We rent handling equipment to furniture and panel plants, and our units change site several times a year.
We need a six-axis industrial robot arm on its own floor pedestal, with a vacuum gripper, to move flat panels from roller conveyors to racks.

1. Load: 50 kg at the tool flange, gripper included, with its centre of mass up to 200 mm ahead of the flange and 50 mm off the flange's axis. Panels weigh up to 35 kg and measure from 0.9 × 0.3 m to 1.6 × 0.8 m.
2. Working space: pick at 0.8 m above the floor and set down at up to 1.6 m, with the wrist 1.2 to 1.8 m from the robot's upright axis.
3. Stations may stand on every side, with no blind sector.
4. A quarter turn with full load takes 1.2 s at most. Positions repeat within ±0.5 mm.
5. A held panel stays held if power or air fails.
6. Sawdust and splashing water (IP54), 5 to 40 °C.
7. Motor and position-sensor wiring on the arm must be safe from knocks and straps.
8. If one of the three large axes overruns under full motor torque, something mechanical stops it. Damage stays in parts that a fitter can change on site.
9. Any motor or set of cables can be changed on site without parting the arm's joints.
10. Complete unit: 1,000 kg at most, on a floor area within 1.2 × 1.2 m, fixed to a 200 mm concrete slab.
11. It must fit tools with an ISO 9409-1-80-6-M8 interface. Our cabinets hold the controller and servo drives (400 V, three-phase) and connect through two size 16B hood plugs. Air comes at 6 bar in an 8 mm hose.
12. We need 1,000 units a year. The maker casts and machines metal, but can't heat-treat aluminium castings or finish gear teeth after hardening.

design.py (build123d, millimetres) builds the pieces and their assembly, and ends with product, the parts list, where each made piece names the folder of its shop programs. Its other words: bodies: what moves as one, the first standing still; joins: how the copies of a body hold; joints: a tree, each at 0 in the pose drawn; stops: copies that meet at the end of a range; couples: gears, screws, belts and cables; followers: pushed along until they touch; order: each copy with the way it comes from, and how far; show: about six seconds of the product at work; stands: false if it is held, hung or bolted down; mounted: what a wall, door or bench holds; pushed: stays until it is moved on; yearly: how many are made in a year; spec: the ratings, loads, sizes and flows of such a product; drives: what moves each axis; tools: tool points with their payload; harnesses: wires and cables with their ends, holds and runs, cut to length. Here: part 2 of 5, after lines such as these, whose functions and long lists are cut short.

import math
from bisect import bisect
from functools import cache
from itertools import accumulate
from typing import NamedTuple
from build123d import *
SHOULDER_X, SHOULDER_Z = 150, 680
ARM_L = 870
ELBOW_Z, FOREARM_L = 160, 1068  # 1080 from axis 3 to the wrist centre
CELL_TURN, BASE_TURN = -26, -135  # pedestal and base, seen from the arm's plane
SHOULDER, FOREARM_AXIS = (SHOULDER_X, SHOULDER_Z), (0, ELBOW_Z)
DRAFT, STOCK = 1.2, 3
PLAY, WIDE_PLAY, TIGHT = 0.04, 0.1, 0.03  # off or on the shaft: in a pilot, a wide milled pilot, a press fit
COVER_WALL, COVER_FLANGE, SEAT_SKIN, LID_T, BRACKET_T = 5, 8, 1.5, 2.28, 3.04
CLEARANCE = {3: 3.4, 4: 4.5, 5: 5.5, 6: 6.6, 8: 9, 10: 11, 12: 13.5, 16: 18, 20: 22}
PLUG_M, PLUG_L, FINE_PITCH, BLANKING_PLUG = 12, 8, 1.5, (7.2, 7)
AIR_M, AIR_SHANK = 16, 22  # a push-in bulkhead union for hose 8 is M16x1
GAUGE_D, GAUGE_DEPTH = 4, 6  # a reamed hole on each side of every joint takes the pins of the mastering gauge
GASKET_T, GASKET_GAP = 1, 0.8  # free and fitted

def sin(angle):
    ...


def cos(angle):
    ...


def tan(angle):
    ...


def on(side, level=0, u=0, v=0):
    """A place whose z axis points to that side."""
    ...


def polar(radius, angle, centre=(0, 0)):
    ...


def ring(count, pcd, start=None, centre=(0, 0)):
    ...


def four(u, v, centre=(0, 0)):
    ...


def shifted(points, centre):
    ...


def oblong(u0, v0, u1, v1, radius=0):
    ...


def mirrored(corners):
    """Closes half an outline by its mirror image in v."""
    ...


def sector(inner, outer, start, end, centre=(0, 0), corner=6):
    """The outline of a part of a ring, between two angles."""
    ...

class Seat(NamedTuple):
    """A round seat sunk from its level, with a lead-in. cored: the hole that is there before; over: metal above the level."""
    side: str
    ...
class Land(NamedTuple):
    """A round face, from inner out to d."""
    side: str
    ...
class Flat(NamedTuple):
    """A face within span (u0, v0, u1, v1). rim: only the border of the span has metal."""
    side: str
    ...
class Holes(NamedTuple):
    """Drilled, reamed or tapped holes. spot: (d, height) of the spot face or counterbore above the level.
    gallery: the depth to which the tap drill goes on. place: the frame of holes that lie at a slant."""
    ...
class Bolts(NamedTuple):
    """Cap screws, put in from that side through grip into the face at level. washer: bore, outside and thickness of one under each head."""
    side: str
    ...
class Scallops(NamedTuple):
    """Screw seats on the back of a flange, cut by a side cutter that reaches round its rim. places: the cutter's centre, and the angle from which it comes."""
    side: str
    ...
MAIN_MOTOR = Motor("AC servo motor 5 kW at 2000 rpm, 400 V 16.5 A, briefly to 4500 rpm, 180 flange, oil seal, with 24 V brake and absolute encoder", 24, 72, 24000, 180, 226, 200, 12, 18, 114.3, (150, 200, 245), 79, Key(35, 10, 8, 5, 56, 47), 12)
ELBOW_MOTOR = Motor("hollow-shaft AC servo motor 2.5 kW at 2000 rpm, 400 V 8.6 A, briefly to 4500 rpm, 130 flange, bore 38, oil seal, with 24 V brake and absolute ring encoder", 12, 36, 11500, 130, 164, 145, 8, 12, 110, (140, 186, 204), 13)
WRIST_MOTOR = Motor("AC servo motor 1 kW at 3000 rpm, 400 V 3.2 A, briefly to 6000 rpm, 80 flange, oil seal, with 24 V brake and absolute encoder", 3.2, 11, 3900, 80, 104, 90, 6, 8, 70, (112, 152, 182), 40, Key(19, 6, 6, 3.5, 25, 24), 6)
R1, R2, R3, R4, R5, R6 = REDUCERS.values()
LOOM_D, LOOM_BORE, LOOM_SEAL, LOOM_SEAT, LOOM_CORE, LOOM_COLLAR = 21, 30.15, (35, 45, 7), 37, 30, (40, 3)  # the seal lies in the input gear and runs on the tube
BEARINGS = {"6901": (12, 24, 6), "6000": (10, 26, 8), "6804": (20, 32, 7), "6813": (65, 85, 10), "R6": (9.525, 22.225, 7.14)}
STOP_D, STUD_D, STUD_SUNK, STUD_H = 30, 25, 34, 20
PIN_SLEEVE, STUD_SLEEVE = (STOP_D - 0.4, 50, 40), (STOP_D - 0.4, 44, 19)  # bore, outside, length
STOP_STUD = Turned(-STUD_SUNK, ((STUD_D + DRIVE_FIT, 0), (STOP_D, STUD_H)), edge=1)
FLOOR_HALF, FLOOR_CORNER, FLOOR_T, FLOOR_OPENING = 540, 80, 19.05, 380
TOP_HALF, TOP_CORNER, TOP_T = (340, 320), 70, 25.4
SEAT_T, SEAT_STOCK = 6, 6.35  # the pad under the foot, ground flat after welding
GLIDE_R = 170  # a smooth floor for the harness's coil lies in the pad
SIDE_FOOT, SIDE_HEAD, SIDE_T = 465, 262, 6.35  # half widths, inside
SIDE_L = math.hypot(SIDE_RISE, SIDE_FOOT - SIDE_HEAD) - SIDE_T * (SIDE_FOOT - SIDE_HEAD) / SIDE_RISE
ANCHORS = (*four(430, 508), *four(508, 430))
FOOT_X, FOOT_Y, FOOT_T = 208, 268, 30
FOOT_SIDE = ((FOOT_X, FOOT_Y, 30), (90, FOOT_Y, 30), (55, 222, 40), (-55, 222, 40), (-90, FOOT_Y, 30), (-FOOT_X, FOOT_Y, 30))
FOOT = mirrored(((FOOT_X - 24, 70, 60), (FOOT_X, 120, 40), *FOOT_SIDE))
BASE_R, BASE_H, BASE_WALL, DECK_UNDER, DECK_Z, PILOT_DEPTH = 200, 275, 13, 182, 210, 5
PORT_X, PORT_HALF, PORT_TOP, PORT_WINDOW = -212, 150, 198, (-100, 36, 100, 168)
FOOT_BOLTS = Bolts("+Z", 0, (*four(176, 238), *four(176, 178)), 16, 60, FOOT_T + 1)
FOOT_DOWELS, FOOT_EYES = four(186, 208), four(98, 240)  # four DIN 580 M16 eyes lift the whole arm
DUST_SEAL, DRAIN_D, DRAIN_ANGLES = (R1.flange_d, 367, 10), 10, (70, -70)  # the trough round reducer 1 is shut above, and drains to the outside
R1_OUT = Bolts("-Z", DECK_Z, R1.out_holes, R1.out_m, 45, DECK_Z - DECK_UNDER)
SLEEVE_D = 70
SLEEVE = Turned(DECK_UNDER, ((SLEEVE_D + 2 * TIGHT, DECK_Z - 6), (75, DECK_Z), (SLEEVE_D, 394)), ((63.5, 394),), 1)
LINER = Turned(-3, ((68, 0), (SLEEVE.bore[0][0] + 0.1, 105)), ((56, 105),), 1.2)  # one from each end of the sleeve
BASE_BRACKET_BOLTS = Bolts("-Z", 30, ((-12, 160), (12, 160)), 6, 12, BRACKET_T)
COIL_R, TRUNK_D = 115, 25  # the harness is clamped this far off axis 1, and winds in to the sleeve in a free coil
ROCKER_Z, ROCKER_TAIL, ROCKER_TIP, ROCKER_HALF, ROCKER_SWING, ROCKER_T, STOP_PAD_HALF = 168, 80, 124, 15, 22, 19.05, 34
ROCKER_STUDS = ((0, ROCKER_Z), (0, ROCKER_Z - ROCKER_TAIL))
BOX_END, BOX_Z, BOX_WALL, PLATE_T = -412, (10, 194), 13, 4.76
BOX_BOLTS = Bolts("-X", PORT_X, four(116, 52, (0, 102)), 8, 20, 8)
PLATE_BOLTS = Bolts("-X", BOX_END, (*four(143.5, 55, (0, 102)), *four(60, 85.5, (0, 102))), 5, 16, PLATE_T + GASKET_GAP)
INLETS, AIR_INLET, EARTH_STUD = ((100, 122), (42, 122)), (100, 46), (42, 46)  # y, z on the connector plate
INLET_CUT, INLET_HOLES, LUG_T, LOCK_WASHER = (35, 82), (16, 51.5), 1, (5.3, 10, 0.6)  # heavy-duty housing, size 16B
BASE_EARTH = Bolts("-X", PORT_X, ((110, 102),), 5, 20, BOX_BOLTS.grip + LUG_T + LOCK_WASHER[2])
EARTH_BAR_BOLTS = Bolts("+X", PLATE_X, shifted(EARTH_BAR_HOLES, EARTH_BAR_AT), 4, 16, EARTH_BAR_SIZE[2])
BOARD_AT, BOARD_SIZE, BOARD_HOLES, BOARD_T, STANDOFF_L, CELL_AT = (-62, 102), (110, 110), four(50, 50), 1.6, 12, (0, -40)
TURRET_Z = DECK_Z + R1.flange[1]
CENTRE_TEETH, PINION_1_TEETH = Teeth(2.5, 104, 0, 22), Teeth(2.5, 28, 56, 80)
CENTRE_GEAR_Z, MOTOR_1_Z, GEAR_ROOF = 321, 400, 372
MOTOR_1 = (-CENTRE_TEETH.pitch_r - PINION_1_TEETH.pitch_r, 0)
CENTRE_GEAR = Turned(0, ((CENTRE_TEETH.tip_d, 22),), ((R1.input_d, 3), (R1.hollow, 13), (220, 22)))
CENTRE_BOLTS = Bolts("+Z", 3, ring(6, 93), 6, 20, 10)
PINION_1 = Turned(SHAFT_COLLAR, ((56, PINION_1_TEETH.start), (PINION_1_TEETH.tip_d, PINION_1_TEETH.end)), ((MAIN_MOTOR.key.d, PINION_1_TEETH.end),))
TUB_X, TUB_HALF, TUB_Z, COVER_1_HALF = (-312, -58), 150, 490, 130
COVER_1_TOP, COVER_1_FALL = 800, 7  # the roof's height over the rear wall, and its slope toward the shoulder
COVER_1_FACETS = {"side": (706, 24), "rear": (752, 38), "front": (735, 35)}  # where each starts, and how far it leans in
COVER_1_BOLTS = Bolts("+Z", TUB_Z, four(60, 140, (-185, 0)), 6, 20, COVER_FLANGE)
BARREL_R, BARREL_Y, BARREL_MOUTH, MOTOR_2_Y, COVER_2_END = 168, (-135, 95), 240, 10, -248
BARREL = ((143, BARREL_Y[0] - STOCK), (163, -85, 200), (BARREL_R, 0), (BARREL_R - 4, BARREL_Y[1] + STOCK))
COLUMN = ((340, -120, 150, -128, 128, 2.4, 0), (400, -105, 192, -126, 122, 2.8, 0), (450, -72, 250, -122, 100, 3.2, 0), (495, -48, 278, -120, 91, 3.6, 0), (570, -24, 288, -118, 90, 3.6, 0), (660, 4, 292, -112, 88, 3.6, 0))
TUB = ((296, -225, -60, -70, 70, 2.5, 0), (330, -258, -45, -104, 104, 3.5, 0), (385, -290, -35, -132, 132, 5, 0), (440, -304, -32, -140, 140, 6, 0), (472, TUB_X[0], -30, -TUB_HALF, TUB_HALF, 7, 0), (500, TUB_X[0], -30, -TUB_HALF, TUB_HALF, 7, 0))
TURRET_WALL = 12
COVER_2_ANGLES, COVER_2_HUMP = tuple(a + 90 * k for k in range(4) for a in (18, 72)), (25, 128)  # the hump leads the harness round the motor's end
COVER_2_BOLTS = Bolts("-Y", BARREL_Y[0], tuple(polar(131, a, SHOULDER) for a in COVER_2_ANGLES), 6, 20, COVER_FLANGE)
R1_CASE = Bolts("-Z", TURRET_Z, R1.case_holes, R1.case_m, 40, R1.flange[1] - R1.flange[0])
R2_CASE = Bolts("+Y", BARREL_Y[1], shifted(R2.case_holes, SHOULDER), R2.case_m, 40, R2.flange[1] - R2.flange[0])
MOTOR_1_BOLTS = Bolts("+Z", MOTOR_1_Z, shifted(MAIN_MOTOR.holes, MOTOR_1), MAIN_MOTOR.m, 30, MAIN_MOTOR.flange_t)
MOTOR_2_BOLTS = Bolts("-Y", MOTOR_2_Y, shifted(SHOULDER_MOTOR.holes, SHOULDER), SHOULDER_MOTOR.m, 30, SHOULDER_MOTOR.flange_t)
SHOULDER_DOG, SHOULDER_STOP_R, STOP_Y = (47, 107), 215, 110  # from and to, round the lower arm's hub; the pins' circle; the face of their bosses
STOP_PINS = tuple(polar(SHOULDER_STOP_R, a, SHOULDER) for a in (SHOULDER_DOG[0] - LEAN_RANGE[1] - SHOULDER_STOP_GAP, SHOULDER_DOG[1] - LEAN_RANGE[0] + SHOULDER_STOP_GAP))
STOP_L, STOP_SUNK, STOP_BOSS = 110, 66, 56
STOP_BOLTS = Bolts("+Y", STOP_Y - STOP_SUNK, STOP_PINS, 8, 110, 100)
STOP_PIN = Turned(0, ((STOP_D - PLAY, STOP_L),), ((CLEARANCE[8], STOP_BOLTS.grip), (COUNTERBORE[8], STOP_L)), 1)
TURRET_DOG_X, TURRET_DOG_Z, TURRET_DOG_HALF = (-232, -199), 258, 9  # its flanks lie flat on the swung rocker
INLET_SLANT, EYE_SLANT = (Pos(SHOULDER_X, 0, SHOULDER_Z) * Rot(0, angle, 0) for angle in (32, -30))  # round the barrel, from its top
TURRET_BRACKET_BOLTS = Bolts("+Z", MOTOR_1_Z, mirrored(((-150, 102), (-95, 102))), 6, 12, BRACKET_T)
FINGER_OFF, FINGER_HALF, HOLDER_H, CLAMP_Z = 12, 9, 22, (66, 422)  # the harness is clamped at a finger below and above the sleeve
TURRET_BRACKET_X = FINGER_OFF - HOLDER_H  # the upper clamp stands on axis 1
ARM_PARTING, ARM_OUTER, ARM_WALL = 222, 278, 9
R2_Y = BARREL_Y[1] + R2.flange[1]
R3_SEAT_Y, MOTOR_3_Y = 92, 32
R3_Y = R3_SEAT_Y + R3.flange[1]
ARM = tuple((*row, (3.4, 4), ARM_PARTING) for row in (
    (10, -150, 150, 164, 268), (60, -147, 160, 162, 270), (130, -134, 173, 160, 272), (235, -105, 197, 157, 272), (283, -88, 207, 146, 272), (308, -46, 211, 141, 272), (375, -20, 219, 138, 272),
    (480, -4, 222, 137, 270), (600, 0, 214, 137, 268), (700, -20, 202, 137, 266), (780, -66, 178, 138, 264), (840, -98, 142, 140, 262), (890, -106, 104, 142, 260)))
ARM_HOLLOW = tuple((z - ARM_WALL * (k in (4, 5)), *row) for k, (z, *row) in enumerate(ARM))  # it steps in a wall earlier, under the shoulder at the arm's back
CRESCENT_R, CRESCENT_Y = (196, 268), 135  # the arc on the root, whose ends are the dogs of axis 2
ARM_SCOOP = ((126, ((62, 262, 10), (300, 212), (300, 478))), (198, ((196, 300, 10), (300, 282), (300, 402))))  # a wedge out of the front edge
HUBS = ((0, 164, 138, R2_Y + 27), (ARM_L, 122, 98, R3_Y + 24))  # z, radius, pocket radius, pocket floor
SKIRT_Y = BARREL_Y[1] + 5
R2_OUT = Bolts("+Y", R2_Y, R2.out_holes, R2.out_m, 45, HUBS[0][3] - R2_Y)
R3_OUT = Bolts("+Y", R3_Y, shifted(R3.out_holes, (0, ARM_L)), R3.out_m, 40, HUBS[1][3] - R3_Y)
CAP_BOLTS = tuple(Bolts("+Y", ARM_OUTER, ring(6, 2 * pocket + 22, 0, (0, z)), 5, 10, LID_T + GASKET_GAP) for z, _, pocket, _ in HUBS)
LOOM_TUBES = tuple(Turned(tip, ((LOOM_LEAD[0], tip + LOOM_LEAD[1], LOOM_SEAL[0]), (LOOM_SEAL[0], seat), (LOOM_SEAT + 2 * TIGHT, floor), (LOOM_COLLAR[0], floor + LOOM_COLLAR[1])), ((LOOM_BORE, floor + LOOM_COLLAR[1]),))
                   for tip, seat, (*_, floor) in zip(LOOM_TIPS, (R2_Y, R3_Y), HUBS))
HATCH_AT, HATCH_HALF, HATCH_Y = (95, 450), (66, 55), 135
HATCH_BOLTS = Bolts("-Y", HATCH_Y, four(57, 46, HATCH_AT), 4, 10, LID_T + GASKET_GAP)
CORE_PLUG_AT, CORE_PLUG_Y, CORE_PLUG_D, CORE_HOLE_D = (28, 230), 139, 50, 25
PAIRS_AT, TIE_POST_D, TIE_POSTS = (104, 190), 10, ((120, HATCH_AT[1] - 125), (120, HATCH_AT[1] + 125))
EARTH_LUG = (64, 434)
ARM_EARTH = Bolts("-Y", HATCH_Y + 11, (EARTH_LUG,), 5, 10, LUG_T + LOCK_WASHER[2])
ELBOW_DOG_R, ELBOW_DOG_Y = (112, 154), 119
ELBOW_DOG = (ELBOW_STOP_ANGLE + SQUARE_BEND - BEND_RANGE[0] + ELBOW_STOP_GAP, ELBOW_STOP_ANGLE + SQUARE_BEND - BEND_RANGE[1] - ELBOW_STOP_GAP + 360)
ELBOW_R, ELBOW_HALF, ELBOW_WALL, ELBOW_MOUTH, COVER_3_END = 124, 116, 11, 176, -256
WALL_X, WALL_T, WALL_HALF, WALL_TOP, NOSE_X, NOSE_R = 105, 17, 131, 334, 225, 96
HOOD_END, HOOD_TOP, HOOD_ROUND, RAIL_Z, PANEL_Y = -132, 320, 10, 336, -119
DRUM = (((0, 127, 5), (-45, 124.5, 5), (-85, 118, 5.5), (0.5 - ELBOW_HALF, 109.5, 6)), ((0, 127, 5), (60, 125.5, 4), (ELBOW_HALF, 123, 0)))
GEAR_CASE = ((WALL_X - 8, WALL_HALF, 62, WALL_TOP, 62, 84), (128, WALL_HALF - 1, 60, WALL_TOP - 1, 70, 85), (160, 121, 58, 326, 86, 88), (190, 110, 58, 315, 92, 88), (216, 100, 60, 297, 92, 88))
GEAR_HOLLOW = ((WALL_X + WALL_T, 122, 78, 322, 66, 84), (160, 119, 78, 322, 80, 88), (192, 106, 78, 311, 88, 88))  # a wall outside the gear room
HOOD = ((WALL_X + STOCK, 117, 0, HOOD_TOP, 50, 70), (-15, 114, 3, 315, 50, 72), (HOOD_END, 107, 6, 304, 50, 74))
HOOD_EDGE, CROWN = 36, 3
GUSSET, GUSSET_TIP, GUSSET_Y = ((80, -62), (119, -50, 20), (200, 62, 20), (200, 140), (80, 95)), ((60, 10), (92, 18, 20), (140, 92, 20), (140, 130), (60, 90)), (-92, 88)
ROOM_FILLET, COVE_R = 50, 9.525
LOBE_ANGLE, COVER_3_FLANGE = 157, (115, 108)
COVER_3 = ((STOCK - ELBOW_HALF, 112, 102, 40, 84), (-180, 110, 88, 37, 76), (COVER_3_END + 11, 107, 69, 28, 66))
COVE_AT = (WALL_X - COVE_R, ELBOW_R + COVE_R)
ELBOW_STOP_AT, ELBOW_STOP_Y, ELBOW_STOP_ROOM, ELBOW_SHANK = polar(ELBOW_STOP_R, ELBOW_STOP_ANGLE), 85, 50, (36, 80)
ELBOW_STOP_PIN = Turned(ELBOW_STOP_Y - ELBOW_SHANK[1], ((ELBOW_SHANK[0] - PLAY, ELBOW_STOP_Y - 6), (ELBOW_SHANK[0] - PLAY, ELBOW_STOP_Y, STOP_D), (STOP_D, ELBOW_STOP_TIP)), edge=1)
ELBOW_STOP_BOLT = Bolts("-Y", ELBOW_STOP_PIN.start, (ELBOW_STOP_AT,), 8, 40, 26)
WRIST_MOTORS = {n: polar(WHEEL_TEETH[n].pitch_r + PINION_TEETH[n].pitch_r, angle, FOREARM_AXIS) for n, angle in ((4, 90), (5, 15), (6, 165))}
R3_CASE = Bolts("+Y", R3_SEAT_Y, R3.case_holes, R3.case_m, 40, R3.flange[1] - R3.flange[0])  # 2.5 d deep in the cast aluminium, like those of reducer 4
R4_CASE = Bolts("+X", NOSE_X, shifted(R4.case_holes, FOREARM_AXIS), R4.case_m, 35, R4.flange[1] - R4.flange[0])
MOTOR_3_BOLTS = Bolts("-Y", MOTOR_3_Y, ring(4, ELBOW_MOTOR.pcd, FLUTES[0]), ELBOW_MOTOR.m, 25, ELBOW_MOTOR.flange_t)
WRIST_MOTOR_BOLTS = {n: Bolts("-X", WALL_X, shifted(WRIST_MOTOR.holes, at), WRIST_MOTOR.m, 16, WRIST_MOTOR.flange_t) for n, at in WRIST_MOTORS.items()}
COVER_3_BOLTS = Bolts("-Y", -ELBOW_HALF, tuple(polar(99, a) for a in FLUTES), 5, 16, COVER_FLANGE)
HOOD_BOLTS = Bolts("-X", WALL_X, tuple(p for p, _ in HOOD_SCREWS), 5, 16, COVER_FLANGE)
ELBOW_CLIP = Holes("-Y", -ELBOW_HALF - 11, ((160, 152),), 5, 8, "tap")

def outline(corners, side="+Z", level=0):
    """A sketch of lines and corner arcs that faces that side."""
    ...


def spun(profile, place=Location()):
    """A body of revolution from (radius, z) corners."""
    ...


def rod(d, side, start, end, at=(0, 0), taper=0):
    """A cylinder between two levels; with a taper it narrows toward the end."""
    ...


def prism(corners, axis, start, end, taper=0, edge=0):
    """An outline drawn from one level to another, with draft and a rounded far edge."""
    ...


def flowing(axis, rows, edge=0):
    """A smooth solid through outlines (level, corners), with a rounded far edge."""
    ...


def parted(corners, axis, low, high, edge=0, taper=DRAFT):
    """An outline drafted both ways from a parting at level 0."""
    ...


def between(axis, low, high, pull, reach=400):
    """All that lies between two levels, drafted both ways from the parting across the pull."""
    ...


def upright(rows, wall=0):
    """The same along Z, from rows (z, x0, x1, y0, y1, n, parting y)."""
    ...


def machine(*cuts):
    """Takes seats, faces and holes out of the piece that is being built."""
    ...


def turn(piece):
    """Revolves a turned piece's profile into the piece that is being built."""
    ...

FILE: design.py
def gap_flank(module, count):
    """(radius, half angle) up one flank of a tooth gap: 20 degree involute, with backlash."""
    pitch_r = module * count / 2
    base_r, root_r = pitch_r * cos(20), pitch_r - 1.25 * module
    roll = lambda r: math.sqrt(max((r / base_r) ** 2 - 1, 0)) - math.acos(min(base_r / r, 1))
    half = lambda r: math.degrees(math.pi / 2 / count + backlash(module) / 2 / pitch_r + roll(r) - roll(pitch_r))
    return [(r, half(r)) for r in (root_r, max(base_r, root_r + 0.25 * module), pitch_r, pitch_r + 1.1 * module)]


def backlash(module):
    return 0.05 * module


def tooth_gap(flank, place):
    """The outline of one gap; place puts a (radius, angle) in space."""
    a, b = ([place(r, s * angle) for r, angle in flank] for s in (1, -1))
    return Wire([Edge.make_line(b[0], a[0]), Edge.make_line(a[0], a[1]), Edge.make_three_point_arc(*a[1:]), Edge.make_line(a[3], b[3]), Edge.make_three_point_arc(*b[:0:-1]), Edge.make_line(b[1], b[0])])


def hob(teeth):
    """Cuts spur teeth into the piece that is being built; a tooth points along +x."""
    gap = Solid.extrude(Face(tooth_gap(gap_flank(teeth.module, teeth.count), lambda r, a: (*polar(r, a), teeth.start - 0.1))), (0, 0, teeth.end - teeth.start + 0.2))
    with PolarLocations(0, teeth.count, 180 / teeth.count):
        add(gap, mode=Mode.SUBTRACT)


def keyway(key, start, end):
    add(prism(oblong(0, -key.width / 2, key.hub_r, key.width / 2), "Z", start, end), mode=Mode.SUBTRACT)


def key_shape(key, less=0):
    half = key.width / 2 - less
    return prism(oblong(-half, key.z - key.length / 2 + less, half, key.z + key.length / 2 - less, half), "X", key.d / 2 - key.sunk, key.d / 2 - key.sunk + key.height)


class Blank(NamedTuple):
    """A laser-cut plate: its outline, round holes (d, points) and windows."""
    thickness: float
    corners: tuple
    holes: tuple = ()
    windows: tuple = ()


def cut_plate(blank):
    """Extrudes a blank into the piece that is being built."""
    with BuildSketch() as sketch:
        add(outline(blank.corners))
        for window in blank.windows:
            add(outline(window), mode=Mode.SUBTRACT)
        for d, points in blank.holes:
            with Locations(*points):
                Circle(d / 2, mode=Mode.SUBTRACT)
    extrude(sketch.sketch, blank.thickness, dir=(0, 0, 1))


def centred(half_u, half_v, radius=0, at=(0, 0)):
    return oblong(at[0] - half_u, at[1] - half_v, at[0] + half_u, at[1] + half_v, radius)


def clipped(half_u, half_v, corner, radius=10):
    """A rectangle with its corners cut off."""
    return mirrored(((half_u, half_v - corner, radius), (half_u - corner, half_v, radius), (corner - half_u, half_v, radius), (-half_u, half_v - corner, radius)))


def grease_port(side, level, at, depth, over=4):
    return Holes(side, level, (at,), PLUG_M, depth, "tap", (20, over) if over else (), FINE_PITCH)


def grease_gallery(side, level, at, depth, **more):
    """A drilled way for grease, shut by a taper plug that lies flush."""
    return Holes(side, level, (at,), PLUG_M, PLUG_L + 5, "tap", fine=FINE_PITCH, gallery=depth, **more)


def gauge_hole(side, level, at):
    return Holes(side, level, (at,), GAUGE_D, GAUGE_DEPTH, "ream")


def eye_thread(side, level, at, m, **more):
    """For a DIN 580 lifting eye."""
    return Holes(side, level, (at,), m, 2 * m, "tap", **more)


# ================================================================ pedestal
def on_pedestal(points):
    """Points of the base's foot, in the pedestal's coordinates."""
    return tuple(polar(math.hypot(x, y), math.degrees(math.atan2(y, x)) + BASE_TURN - CELL_TURN) for x, y in points)


FLOOR_PLATE = Blank(FLOOR_T, clipped(FLOOR_HALF, FLOOR_HALF, FLOOR_CORNER), ((CLEARANCE[20], ANCHORS),), (centred(FLOOR_OPENING, FLOOR_OPENING, 60),))
PEDESTAL_SIDE = Blank(SIDE_T, ((-SIDE_FOOT, 0), (SIDE_FOOT, 0), (SIDE_HEAD + 0.5, SIDE_L), (-SIDE_HEAD - 0.5, SIDE_L)), (), (centred(55, 20, 20, (-40, SIDE_L - 85)),))
TOP_PLATE = Blank(TOP_T, clipped(*TOP_HALF, TOP_CORNER), ((240, ((0, 0),)),))
TOP_PLATE_CUTS = {
    "foot threads": Holes("+Z", TOP_T, on_pedestal(FOOT_BOLTS.points), FOOT_BOLTS.m, TOP_T + 5, "tap"),
    "dowel holes": Holes("+Z", TOP_T, on_pedestal(FOOT_DOWELS[::2]), 8, TOP_T + 2, "ream"),
}
SEAT_PLATE = Blank(SEAT_T, mirrored(FOOT_SIDE), ((CLEARANCE[FOOT_BOLTS.m] + 2, FOOT_BOLTS.points), (10, FOOT_DOWELS[::2]), (2 * GLIDE_R + 1, ((0, 0),))))  # it lies under the base's wall all round, and shuts the wiring room
GLIDE_PLATE = Blank(5, centred(GLIDE_R, GLIDE_R, GLIDE_R), ((DRAIN_D, ((0, 0),)),))  # condensation runs off into the pedestal


def make_floor_plate():
    with BuildPart() as plate:
        cut_plate(FLOOR_PLATE)
    return plate.part


def make_pedestal_side():
    with BuildPart() as plate:
        cut_plate(PEDESTAL_SIDE)
    return plate.part


def make_top_plate():
    with BuildPart() as plate:
        cut_plate(TOP_PLATE)
        machine(*TOP_PLATE_CUTS.values())
    return plate.part


def make_glide_plate():
    with BuildPart() as plate:
        cut_plate(GLIDE_PLATE)
    return plate.part


def make_seat_plate():
    with BuildPart() as plate:
        cut_plate(SEAT_PLATE)
    return plate.part


# ================================================================ base
@cache
def base_skin():
    with BuildPart() as skin:
        pad = DECK_Z + PILOT_DEPTH + STOCK
        add(spun(((0, -STOCK), (BASE_R + 6, -STOCK), (BASE_R + 5, FOOT_T + 2), (BASE_R - 1, FOOT_T + 10, 12), (BASE_R - 7, BASE_H, 4), (181, BASE_H, 3), (178, DECK_Z, 8), (143, DECK_Z, 3), (141, pad), (0, pad))))
        add(prism(FOOT, "Z", -STOCK, FOOT_T, 2, 4))
        add(prism(oblong(PORT_X - 5.5, -PORT_HALF - 4, -90, PORT_HALF + 4, 12), "Z", -STOCK, PORT_TOP, DRAFT, 5))
        add(prism(oblong(150, -STOP_PAD_HALF, FOOT_X + 7, STOP_PAD_HALF, 10), "Z", -STOCK, ROCKER_Z + 34, DRAFT, 5))
        rib = prism(oblong(150, -9, 290, 9, 6), "Z", FOOT_T - 2, 150, DRAFT) & prism(((150, 0), (272, 0), (268, FOOT_T), (185, 150), (150, 150)), "Y", -20, 20)
        with Locations(*(Rot(0, 0, a) for a in (58.5, 121.5, -58.5, -121.5))):
            add(rib)
    return skin.part


@cache
def base_room():
    """The room for the harness under the deck, open below and to the connector box."""
    with BuildPart() as room:
        r, roof = BASE_R - BASE_WALL, DECK_UNDER + 6
        add(spun(((0, -45), (r - 4, -45), (r, -STOCK), (r - 5, roof, 20), (121, roof, 3), (118, DECK_UNDER - STOCK), (32, DECK_UNDER - STOCK), (29, 250), (0, 250))))
        add(prism(oblong(-PORT_HALF + 14, 22, PORT_HALF - 14, 182, 16), "X", -100, PORT_X + 18, edge=8))
        add(prism(oblong(*PORT_WINDOW, 16), "X", -150, PORT_X - 30))
        add(prism(oblong(-26, 140, 26, 200, 8), "Z", BASE_BRACKET_BOLTS.level - STOCK, 48), mode=Mode.SUBTRACT)
        add(prism(oblong(-26, ROCKER_Z - ROCKER_TAIL - 28, 26, DECK_Z + 10, 24), "X", FOOT_X, FOOT_X - STUD_SUNK, edge=4), mode=Mode.SUBTRACT)
    return room.part


BASE_CUTS = {
    "fixture holes": Holes("+Z", DECK_Z + 1, ring(4, 320), 6.8, 30),
    "foot": Flat("-Z", 0, (PORT_X - 8, -FOOT_Y - 2, FOOT_X + 8, FOOT_Y + 2)),
    "deck underside": Land("-Z", DECK_UNDER, 246, 56),
    "bracket ledge": Land("-Z", BASE_BRACKET_BOLTS.level, 356, 270),
    "reducer screw holes": R1_OUT.through()._replace(depth=R1_OUT.grip + PILOT_DEPTH + STOCK),
    "bracket threads": BASE_BRACKET_BOLTS.tapped(),
    "dowel holes": Holes("-Z", 0, FOOT_DOWELS, 8, FOOT_T + 2, "ream"),
    "reducer pad": Land("+Z", DECK_Z + PILOT_DEPTH, 292, 56),
    "reducer pilot": Seat("+Z", DECK_Z + PILOT_DEPTH, R1.out_d, PILOT_DEPTH, cored=58),
    "dust seal seat": Seat("+Z", BASE_H, DUST_SEAL[1], DUST_SEAL[2] + 1, cored=360),
    "sleeve collar seat": Seat("+Z", DECK_Z, 76, 6, cored=58, lead=0.5),
    "sleeve bore": Seat("+Z", DECK_Z - 6, SLEEVE_D, DECK_Z - DECK_UNDER - 5, cored=58, lead=0),
    "foot bolt holes": FOOT_BOLTS._replace(grip=FOOT_T - 2).through(12),
    "lifting threads": Holes("+Z", FOOT_T - 2, FOOT_EYES, 16, FOOT_T + 2, "tap", (36, 12)),
    "stop pad": Flat("+X", FOOT_X, (-STOP_PAD_HALF - 2, FOOT_T + 6, STOP_PAD_HALF + 2, ROCKER_Z + 36), 7),
    "stud holes": Holes("+X", FOOT_X, ROCKER_STUDS, STUD_D, STUD_SUNK + 1, "ream"),
    "axis 1 grease outlet": grease_gallery("+Y", 195, (0, DECK_Z - 11), 131),
    "link to the gallery": Holes("+Z", DECK_Z, ((0, 71),), 8, 11),
    **{f"drain {k}": Holes("+X", BASE_R, ((0, DECK_Z + DRAIN_D / 2 - 1),), DRAIN_D, 34, place=Rot(0, 0, angle)) for k, angle in enumerate(DRAIN_ANGLES, 1)},
    "axis 1 gauge hole": gauge_hole("+Y", 194, (0, BASE_H - 18)),
    "port face": Flat("-X", PORT_X, (-PORT_HALF - 6, -2, PORT_HALF + 6, PORT_TOP + 2), 6, True),
    "box threads": BOX_BOLTS.tapped(),
    "earth thread": BASE_EARTH.tapped(),
}


def make_base():
    with BuildPart() as base:
        add(base_skin())
        add(base_room(), mode=Mode.SUBTRACT)
        machine(*BASE_CUTS.values())
    return base.part


ROCKER_WINDOW = centred(STUD_SLEEVE[1] / 2 + 5, ROCKER_TAIL * sin(ROCKER_SWING) + STUD_SLEEVE[1] / 2, STUD_SLEEVE[1] / 2, (3 - ROCKER_TAIL, 0))
ROCKER = Blank(ROCKER_T, mirrored(((ROCKER_TIP, ROCKER_HALF, 8), (88, ROCKER_HALF, 30), (0, 38, 60), (-86, 84, 36), (-122, 46, 40))), ((STOP_D + 0.8, ((0, 0),)),), (ROCKER_WINDOW,))
STUD_THREAD = Holes("+Z", STUD_H, ((0, 0),), 12, 19, "tap")  # holds the rocker, and takes a puller


def make_stop_rocker():
    with BuildPart() as rocker:
        cut_plate(ROCKER)
    return rocker.part


def make_stop_stud():
    with BuildPart() as stud:
        turn(STOP_STUD)
        machine(STUD_THREAD)
    return stud.part


BOX_SPAN = (-PORT_HALF, BOX_Z[0], PORT_HALF, BOX_Z[1])


def inset(span, by):
    return (span[0] + by, span[1] + by, span[2] - by, span[3] - by)


@cache
def connector_box_skin():
    return prism(oblong(*BOX_SPAN, 20), "X", BOX_END - STOCK, PORT_X + STOCK, DRAFT)


@cache
def connector_box_room():
    with BuildPart() as room:
        add(prism(oblong(*inset(BOX_SPAN, BOX_WALL), 12), "X", BOX_END - STOCK, BOX_BOLTS.seat - 2, DRAFT, 4))
        add(prism(oblong(*PORT_WINDOW, 16), "X", BOX_BOLTS.seat - 3, PORT_X + STOCK, 3))
    return room.part


CONNECTOR_BOX_CUTS = {
    "base face": Flat("+X", PORT_X, inset(BOX_SPAN, -2), rim=True),
    "plate face": Flat("-X", BOX_END, inset(BOX_SPAN, -2), rim=True),
    "screw holes": BOX_BOLTS.through(2),
    "earth hole": Holes("-X", BOX_BOLTS.seat, BASE_EARTH.points, CLEARANCE[5], BOX_BOLTS.grip + 0.5, spot=(26, 2)),
    "plate threads": PLATE_BOLTS.tapped(),
}


def make_connector_box():
    with BuildPart() as box:
        add(connector_box_skin())
        add(connector_box_room(), mode=Mode.SUBTRACT)
        machine(*CONNECTOR_BOX_CUTS.values())
    return box.part


INLET_BOLTS = Bolts("-X", PLATE_BOLTS.seat, tuple(p for at in INLETS for p in four(*INLET_HOLES, at)), 4, 8, 4)
CONNECTOR_PLATE = Blank(PLATE_T, oblong(*BOX_SPAN, 20), ((CLEARANCE[5], PLATE_BOLTS.points),), tuple(centred(INLET_CUT[0] / 2, INLET_CUT[1] / 2, 2, at) for at in INLETS))
CONNECTOR_PLATE_CUTS = {
    "inlet threads": Holes("+Z", PLATE_T, INLET_BOLTS.points, 4, 7, "tap"),
    "standoff threads": Holes("+Z", PLATE_T, shifted(BOARD_HOLES, BOARD_AT), 3, 7, "tap"),
    "earth thread": Holes("+Z", PLATE_T, (EARTH_STUD,), 5, 7, "tap"),
    "earth bar threads": Holes("+Z", PLATE_T, EARTH_BAR_BOLTS.points, EARTH_BAR_BOLTS.m, 7, "tap"),
    "air thread": Holes("+Z", PLATE_T, (AIR_INLET,), AIR_M, 8, "tap", fine=1),
}


def make_connector_plate():
    with BuildPart() as plate:
        cut_plate(CONNECTOR_PLATE)
        machine(*CONNECTOR_PLATE_CUTS.values())
    return plate.part


def make_encoder_board():
    with BuildPart() as board:
        cut_plate(Blank(BOARD_T, centred(BOARD_SIZE[0] / 2, BOARD_SIZE[1] / 2), ((3.2, BOARD_HOLES), (2.65, shifted(((-23.25, 6), (23.25, -6)), CELL_AT)))))
    return board.part


# Harness brackets: a flat arm from the screws, and a finger bent up beside the bundle
BEND_R = 4
BEND_X = -FINGER_OFF - BRACKET_T - BEND_R
BASE_BRACKET = Blank(BRACKET_T, mirrored(((BEND_X, FINGER_HALF), (-27, FINGER_HALF, 3), (-35, 22, 4), (-57, 22, 5))), ((CLEARANCE[6], tuple((COIL_R - y, x) for x, y in BASE_BRACKET_BOLTS.points)),))
TURRET_BRACKET = Blank(BRACKET_T, mirrored(((BEND_X, FINGER_HALF), (-27, FINGER_HALF, 3), (-36, 26, 10), (-36, 78, 10), (-70, 111, 10), (-150, 111, 3), (-150, 93, 3), (-62, 93, 3))), ((CLEARANCE[6], shifted(TURRET_BRACKET_BOLTS.points, (-TURRET_BRACKET_X, 0))),))
FINGER_H = (round(CLAMP_Z[0] + 10 - BASE_BRACKET_BOLTS.seat), CLAMP_Z[1] + 10 - MOTOR_1_Z)
CLAMP_HOLE, TURRET_CLAMP_HOLE = (Holes("+X", -FINGER_OFF, ((0, height - 10),), CLEARANCE[6], BRACKET_T + 0.5) for height in FINGER_H)


def finger(height):
    x = -FINGER_OFF
    return prism(((BEND_X, 0), (x, 0, BEND_R + BRACKET_T), (x, height), (x - BRACKET_T, height), (x - BRACKET_T, BRACKET_T, BEND_R), (BEND_X, BRACKET_T)), "Y", -FINGER_HALF, FINGER_HALF)


def make_base_bracket():
    with BuildPart() as bracket:
        cut_plate(BASE_BRACKET)
        add(finger(FINGER_H[0]))
        machine(CLAMP_HOLE)
    return bracket.part


def make_turret_bracket():
    with BuildPart() as bracket:
        cut_plate(TURRET_BRACKET)
        add(finger(FINGER_H[1]))
        machine(TURRET_CLAMP_HOLE)
    return bracket.part


def make_cable_sleeve():
    with BuildPart() as sleeve:
        turn(SLEEVE)
    return sleeve.part


def make_sleeve_liner():
    with BuildPart() as liner:
        turn(LINER)
    return liner.part


def make_centre_gear():
    with BuildPart() as gear:
        turn(CENTRE_GEAR)
        machine(CENTRE_BOLTS.through())
        hob(CENTRE_TEETH)
    return gear.part


def keyed_gear(blank, teeth, key):
    with BuildPart() as gear:
        turn(blank)
        keyway(key, blank.start, blank.end)
        hob(teeth)
    return gear.part


def make_pinion_1():
    return keyed_gear(PINION_1, PINION_1_TEETH, MAIN_MOTOR.key)


# ================================================================ turret
@cache
def turret_skin():
    with BuildPart() as skin:
        add(spun(((0, TURRET_Z - 8), (190, TURRET_Z - 8), (190, TURRET_Z + 26, 8), (166, TURRET_Z + 40, 16), (156, 388, 25), (0, 400))))
        add(upright(TUB))
        add(between("Z", TURRET_Z - 6, TUB_Z + 5, "Y"), mode=Mode.INTERSECT)
        add(upright(COLUMN))
        add(spun(((0, BARREL[0][1]), *BARREL, (0, BARREL[-1][1])), on("+Y", 0, *SHOULDER)))
        for at in STOP_PINS:
            add(rod(64, "Y", 0, STOP_Y + STOCK, at, 2))
        add(EYE_SLANT * parted(oblong(-20, BARREL_R - 12, 20, BARREL_R + 2, 4), "Y", -6, 44))
        (outer, inner), root = TURRET_DOG_X, TURRET_Z + 40
        flanks = [(TURRET_DOG_HALF + (z - TURRET_DOG_Z) * tan(ROCKER_SWING), z) for z in (TURRET_DOG_Z - 1, root + 1)]
        dog = parted(((outer, TURRET_DOG_Z, 3), (inner, TURRET_DOG_Z, 3), (inner, TURRET_Z + 4, 3), (-175, TURRET_Z + 4), (-175, root), (outer, root)), "Y", -40, 40)
        add(dog & prism((*flanks, *((-y, z) for y, z in flanks[::-1])), "X", -250, -150))
    return skin.part


@cache
def turret_rooms():
    """The gear room of axis 1, the dry room for motors and harness, and the grease room of axis 2."""
    with BuildPart() as gears:
        add(spun(((0, 230), (151, 230), (151, TURRET_Z + 22), (158, TURRET_Z + 24), (158, 318, 3), (146, 324, 5), (141, GEAR_ROOF, 16), (58, GEAR_ROOF, 2), (55, GEAR_ROOF - STOCK), (34, GEAR_ROOF - STOCK), (34, 390), (0, 390))))
        add(spun(((0, 299), (14, 299), (18, 311), (44, 311, 6), (53, 335, 10), (53, MOTOR_1_Z + STOCK), (0, MOTOR_1_Z + STOCK)), Pos(*MOTOR_1)))
    with BuildPart() as dry:
        add(upright(COLUMN, TURRET_WALL))
        add(prism(oblong(-400, -200, 400, 200), "Z", 390, 640), mode=Mode.INTERSECT)
        add(rod(300, "Y", MOTOR_2_Y - STOCK, 150, SHOULDER), mode=Mode.SUBTRACT)
        for at in STOP_PINS:
            add(rod(STOP_BOSS, "Y", STOP_BOLTS.level - 22, 150, at), mode=Mode.SUBTRACT)
        mouth = BARREL_MOUTH / 2
        add(spun(((0, -190), (mouth - 3, -190), (mouth, -116), (138, -110, 4), (151, -80, 60), (154, MOTOR_2_Y - STOCK, 10), (0, MOTOR_2_Y - STOCK)), on("+Y", 0, *SHOULDER)))
        add(prism(oblong(-278, -121, -44, 121, 40), "Z", 390, 425))
        add(prism(((-120, -102, 10), (-68, -102, 20), (-14, -48, 20), (-14, 48, 20), (-68, 102, 20), (-120, 102, 10)), "Z", 400, 470, edge=8))
        add(prism(oblong(-284, -124, -66, 124, 28), "Z", 412, 540) & parted(oblong(-283, 400, -67, 535, 6), "Y", -130, 130))
        add(prism(centred(92, 112, 22, MOTOR_1), "Z", 380, MOTOR_1_Z + STOCK), mode=Mode.SUBTRACT)
    grease = spun(((0, MOTOR_2_Y - STOCK), (53, MOTOR_2_Y - STOCK), (53, 35), (131, 35, 3), (131, 76), (124, 80), (124, 100), (121, 150), (0, 150)), on("+Y", 0, *SHOULDER))
    return gears.part, dry.part, grease


TURRET_CUTS = {
    "fixture holes": Holes("-Z", TURRET_Z - 6, four(*polar(180, 64)), 6.8, 45),
    "reducer 1 face": Land("-Z", TURRET_Z, 386, 296, over=6),
    "reducer 1 pilot": Seat("-Z", TURRET_Z, R1.case_d, 25, cored=302),
    "seal face": Land("-Z", GEAR_ROOF - 1, 118, 62, over=2),
    "seal seat": Seat("-Z", GEAR_ROOF - 1, 90, 10, cored=68),
    "sleeve passage": Seat("-Z", GEAR_ROOF + 9, 74, 11, cored=68, lead=0),
    "reducer 1 threads": R1_CASE.tapped(),
    "cover 1 face": Flat("+Z", TUB_Z, (TUB_X[0] - 4, -TUB_HALF - 32, TUB_X[1] + 1, TUB_HALF + 32), 5),
    "motor 1 face": Flat("+Z", MOTOR_1_Z, (-259, -113, -72, 113)),
    "motor 1 pilot": Seat("+Z", MOTOR_1_Z, MAIN_MOTOR.pilot, 8, MOTOR_1, 106),
    "motor 1 threads": MOTOR_1_BOLTS.tapped(),
    "bracket threads": TURRET_BRACKET_BOLTS.tapped(),
    "cover 1 threads": COVER_1_BOLTS.tapped(),
    "reducer 2 face": Land("+Y", BARREL_Y[1], 2 * BARREL_R, 240, SHOULDER),
    **{f"{name} stop boss": Land("+Y", STOP_Y, 60, at=at) for name, at in zip(("front", "rear"), STOP_PINS)},
    "reducer 2 pilot": Seat("+Y", BARREL_Y[1], R2.case_d, 19, SHOULDER, 248),
    "reducer 2 threads": R2_CASE.tapped(),
    **{f"{name} stop pin seat": Seat("+Y", STOP_Y, STOP_D, STOP_SUNK, at) for name, at in zip(("front", "rear"), STOP_PINS)},
    "stop pin threads": STOP_BOLTS.tapped(),
    "cover 2 face": Land("-Y", BARREL_Y[0], 294, 232, SHOULDER),
    "motor 2 face": Land("-Y", MOTOR_2_Y, 230, 100, SHOULDER),
    "motor 2 pilot": Seat("-Y", MOTOR_2_Y, MAIN_MOTOR.pilot, 8, SHOULDER, 106),
    "motor 2 threads": MOTOR_2_BOLTS.tapped(),
    "cover 2 threads": COVER_2_BOLTS.tapped(),
    "axis 1 grease inlet": grease_port("-Y", -158, (0, 358), 22, 5),
    "axis 1 grease vent": grease_port("+Y", 154, (0, 368), 27, 8),
}
TURRET_HOLES = {
    "axis 2 grease inlet": grease_gallery("+Z", BARREL_R - 1, (0, 42), 38, place=INLET_SLANT),
    "lifting thread": eye_thread("+Z", BARREL_R + 2, (0, 21), 16, place=EYE_SLANT),
    "axis 1 gauge hole": gauge_hole("+Y", 190, (0, TURRET_Z + 12)),
    "axis 2 gauge hole": gauge_hole("+X", SHOULDER_X + BARREL_R - 3, (BARREL_Y[1] - 10, SHOULDER_Z)),
}


def make_turret():
    with BuildPart() as turret:
        add(turret_skin())
        for room in turret_rooms():
            add(room, mode=Mode.SUBTRACT)
        machine(*TURRET_CUTS.values(), *TURRET_HOLES.values())
    return turret.part


def make_stop_pin():
    with BuildPart() as pin:
        turn(STOP_PIN)
    return pin.part


COVER_1_SPAN, COVER_1_BODY = (TUB_X[0], -TUB_HALF, TUB_X[1], TUB_HALF), (TUB_X[0] + 1, -COVER_1_HALF, TUB_X[1] - 1, COVER_1_HALF)


@cache
def motor_1_dome(wall=0):
    """A box under a hipped roof, which falls toward the shoulder."""
    (x0, _, x1, half), high, edge = COVER_1_BODY, COVER_1_TOP + 10, 12
    (side_z, side), (rear_z, rear), (front_z, front) = COVER_1_FACETS.values()
    facets = [((x0 + 5, 0, rear_z), (-cos(rear), 0, sin(rear))), ((x1 - 5, 0, front_z), (cos(front), 0, sin(front))), ((x0, 0, COVER_1_TOP), (sin(COVER_1_FALL), 0, cos(COVER_1_FALL))),
              *(((0, s * (half - 5), side_z), (0, s * cos(side), sin(side))) for s in (-1, 1))]
    with BuildPart() as dome:
        add(Pos((x0 + x1) / 2, 0) * prism(clipped((x1 - x0) / 2 - edge, half - edge, 18, 0), "Z", TUB_Z - STOCK - 2, high, DRAFT))
        for point, normal in facets:
            split(bisect_by=Plane(point, z_dir=normal).offset(-edge), keep=Keep.BOTTOM)
        offset(amount=edge - wall)
        split(bisect_by=Plane.XY.offset(TUB_Z - STOCK))
    return dome.part


def motor_1_cover_skin():
    return motor_1_dome() + prism(oblong(*COVER_1_SPAN, 36), "Z", TUB_Z - STOCK, COVER_1_BOLTS.seat + SEAT_SKIN, 2)


def motor_1_cover_room():
    return motor_1_dome(COVER_WALL)


MOTOR_1_COVER_CUTS = {
    "rim": Flat("-Z", TUB_Z + GASKET_GAP, inset(COVER_1_SPAN, -2), STOCK + 1, True),
    "screw seats": Scallops("+Z", COVER_1_BOLTS.seat, tuple(((x, math.copysign(TUB_HALF + 6, y)), math.copysign(90, y)) for x, y in COVER_1_BOLTS.points)),
    "screw holes": COVER_1_BOLTS.through(),
}


def make_motor_1_cover():
    with BuildPart() as cover:
        add(motor_1_cover_skin())
        add(motor_1_cover_room(), mode=Mode.SUBTRACT)
        machine(*MOTOR_1_COVER_CUTS.values())
    return cover.part


@cache
def motor_2_dome(wall=0):
    rim, step = BARREL_Y[0] + STOCK, -204
    with BuildPart() as dome:
        add(spun(((0, rim), (124 - wall, rim), (122 - wall, step + wall, 16 - wall), (0, step + wall)), on("+Y", 0, *SHOULDER)))
        add(prism(centred(72 - wall, 72 - wall, 30 - wall, SHOULDER), "Y", step + wall + 1, COVER_2_END + wall, 8, 14 - wall))
        half, reach = (size - wall for size in COVER_2_HUMP)
        hump = prism(oblong(-half, -reach, half, -20, half - 3), "Y", rim, COVER_2_END + wall + 1, DRAFT, 11 - wall)
        add(Pos(SHOULDER_X, 0, SHOULDER_Z) * (hump & prism(((rim + 1, 0), (rim + 1, -reach - 1), (COVER_2_END + wall - 1, -reach - 1, 66 - wall), (COVER_2_END + wall - 1, 0)), "X", -40, 40)))
    return dome.part


def motor_2_cover_skin():
    return motor_2_dome() + rod(282, "Y", BARREL_Y[0] + STOCK, COVER_2_BOLTS.seat - SEAT_SKIN, SHOULDER, 3)


def motor_2_cover_room():
    return motor_2_dome(COVER_WALL)


MOTOR_2_COVER_CUTS = {
    "rim": Land("+Y", BARREL_Y[0] - GASKET_GAP, 286, 232, SHOULDER, STOCK + 1),
    "screw seats": Scallops("-Y", COVER_2_BOLTS.seat, tuple((polar(148, a, SHOULDER), a) for a in COVER_2_ANGLES)),
    "screw holes": COVER_2_BOLTS.through(),
}


def make_motor_2_cover():
    with BuildPart() as cover:
        add(motor_2_cover_skin())
        add(motor_2_cover_room(), mode=Mode.SUBTRACT)
        machine(*MOTOR_2_COVER_CUTS.values())
    return cover.part

# ================================================================ lower arm
@cache
def lower_arm_skin():
    top = ARM_OUTER + STOCK
    with BuildPart() as skin:
        add(upright(ARM))
        for (z, r, _, _), inner in zip(HUBS, (SKIRT_Y, R3_Y - PILOT_DEPTH - STOCK)):
            add(spun(((0, inner), (r - 3, inner, 3), (r + 1, ARM_PARTING), (r - 2, top), (0, top)), on("+Y", 0, 0, z)))
        add(prism(centred(HATCH_HALF[0] + 5, HATCH_HALF[1] + 5, 12, HATCH_AT), "Y", 165, HATCH_Y - STOCK, 6))
        add(flowing("Y", ARM_SCOOP), mode=Mode.SUBTRACT)
        (inner, outer), (start, end) = CRESCENT_R, SHOULDER_DOG
        add(flowing("Y", [(y, sector(inner - 20 * k, outer + 22 * k, start - k, end + k, corner=16 + 14 * k)) for k, y in ((1, 192), (0, CRESCENT_Y))], 4))
        (inner, outer), (start, end) = ELBOW_DOG_R, ELBOW_DOG
        loft([outline(sector(inner - 2.5 * k, outer + 2.5 * k, start - k, end + k, (0, ARM_L), 4 + 2 * k), "-Y", y) for k, y in enumerate((ELBOW_DOG_Y, ARM_PARTING))], ruled=True)
        add(Pos(0, ARM_PARTING, ARM_L) * parted(oblong(-18, 105, 18, HUBS[1][1] + 12, 5), "Y", -18, 18))
        floor = R2_Y - PILOT_DEPTH - STOCK
        add(spun(((0, SKIRT_Y - 1), (153, SKIRT_Y - 1), (150, floor + 4, 6), (122, floor + 4), (119, floor), (0, floor)), on("+Y")), mode=Mode.SUBTRACT)
    return skin.part


@cache
def lower_arm_room():
    """Both hub pockets and the hollow between them, through which the harness runs."""
    with BuildPart() as room:
        add(upright(ARM_HOLLOW, ARM_WALL))
        add(Pos(-ARM_WALL, ARM_WALL, 0) * flowing("Y", ARM_SCOOP), mode=Mode.SUBTRACT)
        (inner, outer), (start, end) = CRESCENT_R, SHOULDER_DOG
        add(prism(sector(inner + 12, outer - 12, start + 9, end - 9, corner=14), "Y", 185, CRESCENT_Y + 14, edge=4))
        for z, r, _, _ in HUBS:
            add(rod(2 * r - 8, "Y", 100, 300, (0, z)), mode=Mode.SUBTRACT)
        for (z, r, pocket, floor), toward in zip(HUBS, (1, -1)):
            add(spun(((0, floor - 60), (LOOM_CORE / 2 - 2, floor - 60), (LOOM_CORE / 2, floor - 32), (LOOM_CORE / 2, floor + STOCK), (pocket, floor + STOCK, 8), (pocket + 2, ARM_OUTER + STOCK), (pocket - 1, 320), (0, 320)), on("+Y", 0, 0, z)))
            add(prism(oblong(-10, 196, 66, 250, 16), "Z", z + toward * 60, z + toward * (r + 20)))
        add(prism(centred(HATCH_HALF[0] - 17, HATCH_HALF[1] - 17, 14, HATCH_AT), "Y", 175, 100, 2))
        for screw in HATCH_BOLTS.points:
            add(rod(12, "Y", HATCH_Y, HATCH_Y + 15, screw), mode=Mode.SUBTRACT)
        for post in TIE_POSTS:
            add(rod(TIE_POST_D, "Y", 100, 300, post), mode=Mode.SUBTRACT)
        add(prism(centred(23, 11, 11, (EARTH_LUG[0] - 12, EARTH_LUG[1])), "Y", ARM_EARTH.level - STOCK, ARM_EARTH.level + 17), mode=Mode.SUBTRACT)
    return room.part


LOWER_ARM_CUTS = {
    "drain holes": Holes("+Y", HUBS[0][3] + STOCK + 8, ring(2, 264, 0), 6.8, 45),
    "vent hole": Holes("+Y", ARM_OUTER, (HATCH_AT,), 6.8, 22),
    "reducer 2 pad": Land("-Y", R2_Y - PILOT_DEPTH, 246),
    "reducer 2 pilot": Seat("-Y", R2_Y - PILOT_DEPTH, R2.out_d, PILOT_DEPTH),
    "reducer 3 pad": Land("-Y", R3_Y - PILOT_DEPTH, 216, at=(0, ARM_L)),
    "reducer 3 pilot": Seat("-Y", R3_Y - PILOT_DEPTH, R3.out_d, PILOT_DEPTH, (0, ARM_L)),
    "hatch face": Land("-Y", HATCH_Y, 184, 60, HATCH_AT),
    "core plug face": Land("-Y", CORE_PLUG_Y, CORE_PLUG_D + 2, at=CORE_PLUG_AT, over=CORE_PLUG_Y - CRESCENT_Y),
    "hatch threads": HATCH_BOLTS.tapped(),
    "core hole": Holes("-Y", CORE_PLUG_Y, (CORE_PLUG_AT,), CORE_HOLE_D, 16),
    **{f"hub {n} rim": Land("+Y", ARM_OUTER, 2 * r + 4, 2 * pocket - 4, (0, z)) for n, (z, r, pocket, _) in enumerate(HUBS, 2)},
    **{f"hub {n} floor": Land("+Y", floor, d, d - 56, (0, z)) for n, (z, _, _, floor), d in zip((2, 3), HUBS, (198, 144))},
    **{f"tube {n} face": Land("+Y", floor, 56, at=(0, z)) for n, (z, _, _, floor) in enumerate(HUBS, 2)},
    **{f"tube {n} seat": Seat("-Y", face, LOOM_SEAT, floor - face + 0.5, (0, z), LOOM_CORE, 0) for n, (z, _, _, floor), face in zip((2, 3), HUBS, (R2_Y, R3_Y))},
    "earth face": Land("-Y", ARM_EARTH.level, 30, at=EARTH_LUG),
    "earth thread": ARM_EARTH.tapped(),
    "reducer 2 screw holes": R2_OUT.through(),
    "reducer 3 screw holes": R3_OUT.through(),
    **{f"cap {n} threads": bolts.tapped() for n, bolts in enumerate(CAP_BOLTS, 2)},
    "axis 2 grease outlet": grease_gallery("-Z", -HUBS[0][1], (0, R2_Y + 14), 122),
    "link to the axis 2 gallery": Holes("-Y", R2_Y, ((0, -50),), 8, 14),
    "axis 3 grease outlet": grease_gallery("+Z", ARM_L + HUBS[1][1] - 1.5, (0, R3_Y + 12), 93),
    "link to the axis 3 gallery": Holes("-Y", R3_Y, ((0, ARM_L + 30),), 8, 12),
    "axis 2 gauge hole": gauge_hole("+X", HUBS[0][1] - 1.5, (SKIRT_Y + 35, 0)),
    "axis 3 gauge hole": gauge_hole("-X", 2 - HUBS[1][1], (R3_Y + 5, ARM_L)),
    "lifting thread": eye_thread("+Z", ARM_L + HUBS[1][1] + 12, (0, ARM_PARTING), 12),
}


def make_lower_arm():
    with BuildPart() as arm:
        add(lower_arm_skin())
        add(lower_arm_room(), mode=Mode.SUBTRACT)
        machine(*LOWER_ARM_CUTS.values())
    return arm.part


HUB_CAPS = tuple(Blank(LID_T, centred(r - 3, r - 3, r - 3), ((CLEARANCE[5], shifted(bolts.points, (0, -z))),)) for (z, r, _, _), bolts in zip(HUBS, CAP_BOLTS))
HATCH = Blank(LID_T, centred(*HATCH_HALF, 8), ((CLEARANCE[4], shifted(HATCH_BOLTS.points, (-HATCH_AT[0], -HATCH_AT[1]))),))


def make_shoulder_cap():
    with BuildPart() as cap:
        cut_plate(HUB_CAPS[0])
    return cap.part


def make_elbow_cap():
    with BuildPart() as cap:
        cut_plate(HUB_CAPS[1])
    return cap.part


def make_shoulder_tube():
    with BuildPart() as tube:
        turn(LOOM_TUBES[0])
    return tube.part


def make_elbow_tube():
    with BuildPart() as tube:
        turn(LOOM_TUBES[1])
    return tube.part


def make_arm_hatch():
    with BuildPart() as hatch:
        cut_plate(HATCH)
    return hatch.part


# ================================================================ elbow
def drum_outline(r, flare, top, front=6):
    """Round below; its back leans out by the flare."""
    return ((-r / cos(flare) - top * tan(flare), top, 4), (-r * tan(45 - flare / 2), -r, r - 2), (r, -r, r - 2), (r, top, front))


def drum_back(wall=0):
    """Rounds the drum's rear corners more and more toward the top, where they meet those of the hood."""
    plan = lambda out: mirrored(((200, HOOD[0][1] + 9 + out), (HOOD_END - 3 - out, HOOD[-1][1] + 2 + out, HOOD_EDGE + 2 + out)))
    return flowing("Z", ((ELBOW_R + 6, plan(-2 - wall)), (-ELBOW_R - 6, plan(96 - wall))))


def arch(half, bottom, top, lower, upper, wall=0):
    """A section of the gear case or the hood, crowned above and below."""
    half, drop = half - wall, (half - wall) * tan(CROWN)
    side = ((half, bottom + wall + drop, lower - wall), (half, top - wall - drop, upper - wall))
    return ((0, bottom + wall, 60), *side, (0, top - wall, 60), *((-y, z, r) for y, z, r in side[::-1]))


def lobe_turned(corners):
    return tuple((*polar(v, LOBE_ANGLE + 90, polar(u, LOBE_ANGLE)), *radius) for u, v, *radius in corners)


@cache
def elbow_skin():
    with BuildPart() as skin:
        for half in DRUM:
            add(flowing("Y", [(y, drum_outline(r, flare, ELBOW_R + 5 - abs(y) * tan(DRAFT))) for y, r, flare in half]))
        add(drum_back(), mode=Mode.INTERSECT)
        add(prism(cover_3_outline(COVER_3_FLANGE[0] + 1.5, COVER_3_FLANGE[1] + 2), "Y", DRUM[0][2][0], -ELBOW_HALF - STOCK, 3))
        add(flowing("X", [(x, arch(*row)) for x, *row in GEAR_CASE]) & between("X", WALL_X - 5, GEAR_CASE[-1][0] - 1, "Y"))
        add(rod(2 * NOSE_R, "X", 190, NOSE_X + 10, FOREARM_AXIS) & between("X", 0, NOSE_X + 4, "Y"))
        add(flowing("Y", ((0, GUSSET), (GUSSET_Y[0], GUSSET_TIP))) + prism(GUSSET, "Y", 0, GUSSET_Y[1], DRAFT, 8))
        add(rod(44, "Y", -100, ELBOW_CLIP.level, ELBOW_CLIP.points[0], 20))
    return skin.part


@cache
def elbow_rooms():
    """The room of motor 3, the grease room of axis 3, the gear room of the wrist drives and the mouth of the stop pin's seat."""
    with BuildPart() as dry:
        rows = ((MOTOR_3_Y - STOCK, 125, 4), *DRUM[0][1:3], (14 - ELBOW_HALF, 113, 6))
        add(flowing("Y", [(y, drum_outline(r - ELBOW_WALL, flare, ELBOW_R - ELBOW_WALL, ROOM_FILLET)) for y, r, flare in rows]))
        add(drum_back(ELBOW_WALL), mode=Mode.INTERSECT)
        add(rod(ELBOW_MOUTH + 2, "Y", -90, -160, taper=2))
        add(prism(lobe_turned(oblong(50, -22, COVER_3[0][1] - 10, 22, 16)), "Y", -90, -158, 2))
        add(parted(oblong(-112, 90, -56, 165, 10), "Y", -70, 28, 6))
        add(spun(((0, 20), (16, 20), (14, 102, 8), (0, 102)), on("+Y", 0, -100, 95)))  # thins the rear corner
    grease = spun(((0, MOTOR_3_Y - STOCK), (51, MOTOR_3_Y - STOCK), (51, 55), (96, 55, 2), (96, 76), (90, 79), (90, R3_SEAT_Y + STOCK), (110, R3_SEAT_Y + STOCK), (110, 120), (107, 160), (0, 160)), on("+Y"))
    grease += rod(20, "Y", 55, 76, polar(96, 45))  # thins the corner, between two of the reducer's screws
    with BuildPart() as gears:
        back = WALL_X + WALL_T
        add(spun(((0, back), (74, back, 4), (74, 176), (83, 184), (83, 200), (77, 204), (77, 290), (0, 290)), on("+X", 0, *FOREARM_AXIS)) & between("X", 0, 285, "Y"))
        add(flowing("X", [(x, arch(*row, ELBOW_WALL + 2)) for x, *row in GEAR_HOLLOW], 8))
        for n, end in ((4, 197), (5, 174), (6, 166)):
            add(spun(((0, WALL_X - 8), (31, WALL_X - 8), (31, back), (37, back), (37, end, 8), (0, end)), on("+X", 0, *WRIST_MOTORS[n])) & between("X", WALL_X - 1, 300, "Y"))
        add(rod(28, "Z", WALL_TOP - 37, WALL_TOP, (WALL_X + 22, 0)), mode=Mode.SUBTRACT)  # a boss for the lifting thread
    mouth = GUSSET_Y[1] - 0.5
    pin = spun(((0, 28), (14, 28, 8), (15, mouth), (22.5, mouth), (21, 145), (0, 145)), on("+Y", 0, *ELBOW_STOP_AT))
    return dry.part, grease, gears.part, pin


ELBOW_CUTS = {
    "hose clip thread": ELBOW_CLIP,
    "reducer 3 recess": Seat("+Y", ELBOW_HALF, R3.flange_d + 5, ELBOW_HALF - R3_SEAT_Y, cored=178),
    "reducer 3 pilot": Seat("+Y", R3_SEAT_Y, R3.case_d, 16, cored=180),
    "way of the dog": Land("+Y", ELBOW_HALF, 2 * ELBOW_DOG_R[1] + 10, 248, over=16),
    "reducer 3 threads": R3_CASE.tapped(),
    "stop pin room": Seat("+Y", ELBOW_HALF, ELBOW_STOP_ROOM, ELBOW_HALF - ELBOW_STOP_Y, ELBOW_STOP_AT, cored=28, lead=0),
    "stop pin seat": Seat("+Y", ELBOW_STOP_Y, *ELBOW_SHANK, ELBOW_STOP_AT),
    "stop pin screw hole": ELBOW_STOP_BOLT.through(50),
    "cover 3 face": Land("-Y", -ELBOW_HALF, 240, 140),
    "motor 3 face": Land("-Y", MOTOR_3_Y, 168, 96),
    "motor 3 pilot": Seat("-Y", MOTOR_3_Y, ELBOW_MOTOR.pilot, 8, cored=102),
    "motor 3 threads": MOTOR_3_BOLTS.tapped(),
    "cover 3 threads": COVER_3_BOLTS.tapped(),
    "gear room grease inlet": grease_port("-Y", -119, (152, 195), 17, 8),
    "gear room grease outlet": grease_port("+Z", 321, (165, 0), 19, 7),
    "lifting thread": eye_thread("+Z", WALL_TOP - 2, (WALL_X + 22, 0), 12, spot=(26, 3)),
    "hood ledge": Flat("+Z", ELBOW_R, (HOOD_END - 8, -ELBOW_HALF - 36, WALL_X - COVE_R, ELBOW_HALF + 36), 5),
    "motor wall": Flat("-X", WALL_X, (-WALL_HALF - 32, ELBOW_R + COVE_R, WALL_HALF + 32, WALL_TOP + 2), 5),
    **{f"motor {n} pilot": Seat("-X", WALL_X, WRIST_MOTOR.pilot, WALL_T + 1, at) for n, at in WRIST_MOTORS.items()},
    **{f"motor {n} threads": bolts.tapped() for n, bolts in WRIST_MOTOR_BOLTS.items()},
    "hood threads": HOOD_BOLTS.tapped(),
    "nose face": Land("+X", NOSE_X, 2 * NOSE_R + 8, 148, FOREARM_AXIS, 4),
    "reducer 4 pilot": Seat("+X", NOSE_X, R4.case_d, 25, FOREARM_AXIS, 154),
    "tail bearing seat": Seat("+X", WALL_X + WALL_T, BEARINGS["R6"][1] + PLAY / 2, 9, FOREARM_AXIS),  # the outer ring floats in it
    "shaft tip room": Seat("+X", WALL_X + WALL_T - 9, 19, 3, FOREARM_AXIS, lead=0),
    "reducer 4 threads": R4_CASE.tapped(),
}
ELBOW_HOLES = {
    "axis 3 grease inlet": grease_gallery("-X", -ELBOW_R - 2.5, (62, 0), 33),
    "axis 3 gauge hole": gauge_hole("-X", -ELBOW_R - 0.5, (ELBOW_HALF - 14, 0)),
    "axis 4 gauge hole": gauge_hole("-Y", -NOSE_R, (NOSE_X - 5, ELBOW_Z)),
}


def make_elbow_housing():
    with BuildPart() as housing:
        add(elbow_skin())
        for room in elbow_rooms():
            add(room, mode=Mode.SUBTRACT)
        machine(*ELBOW_CUTS.values(), *ELBOW_HOLES.values())
        add(rod(2 * COVE_R, "Y", -150, 150, COVE_AT), mode=Mode.SUBTRACT)
    return housing.part


ELBOW_STOP_THREAD = ELBOW_STOP_BOLT._replace(side="-Z", points=((0, 0),)).tapped()


def make_elbow_stop_pin():
    with BuildPart() as pin:
        turn(ELBOW_STOP_PIN)
        machine(ELBOW_STOP_THREAD)
    return pin.part
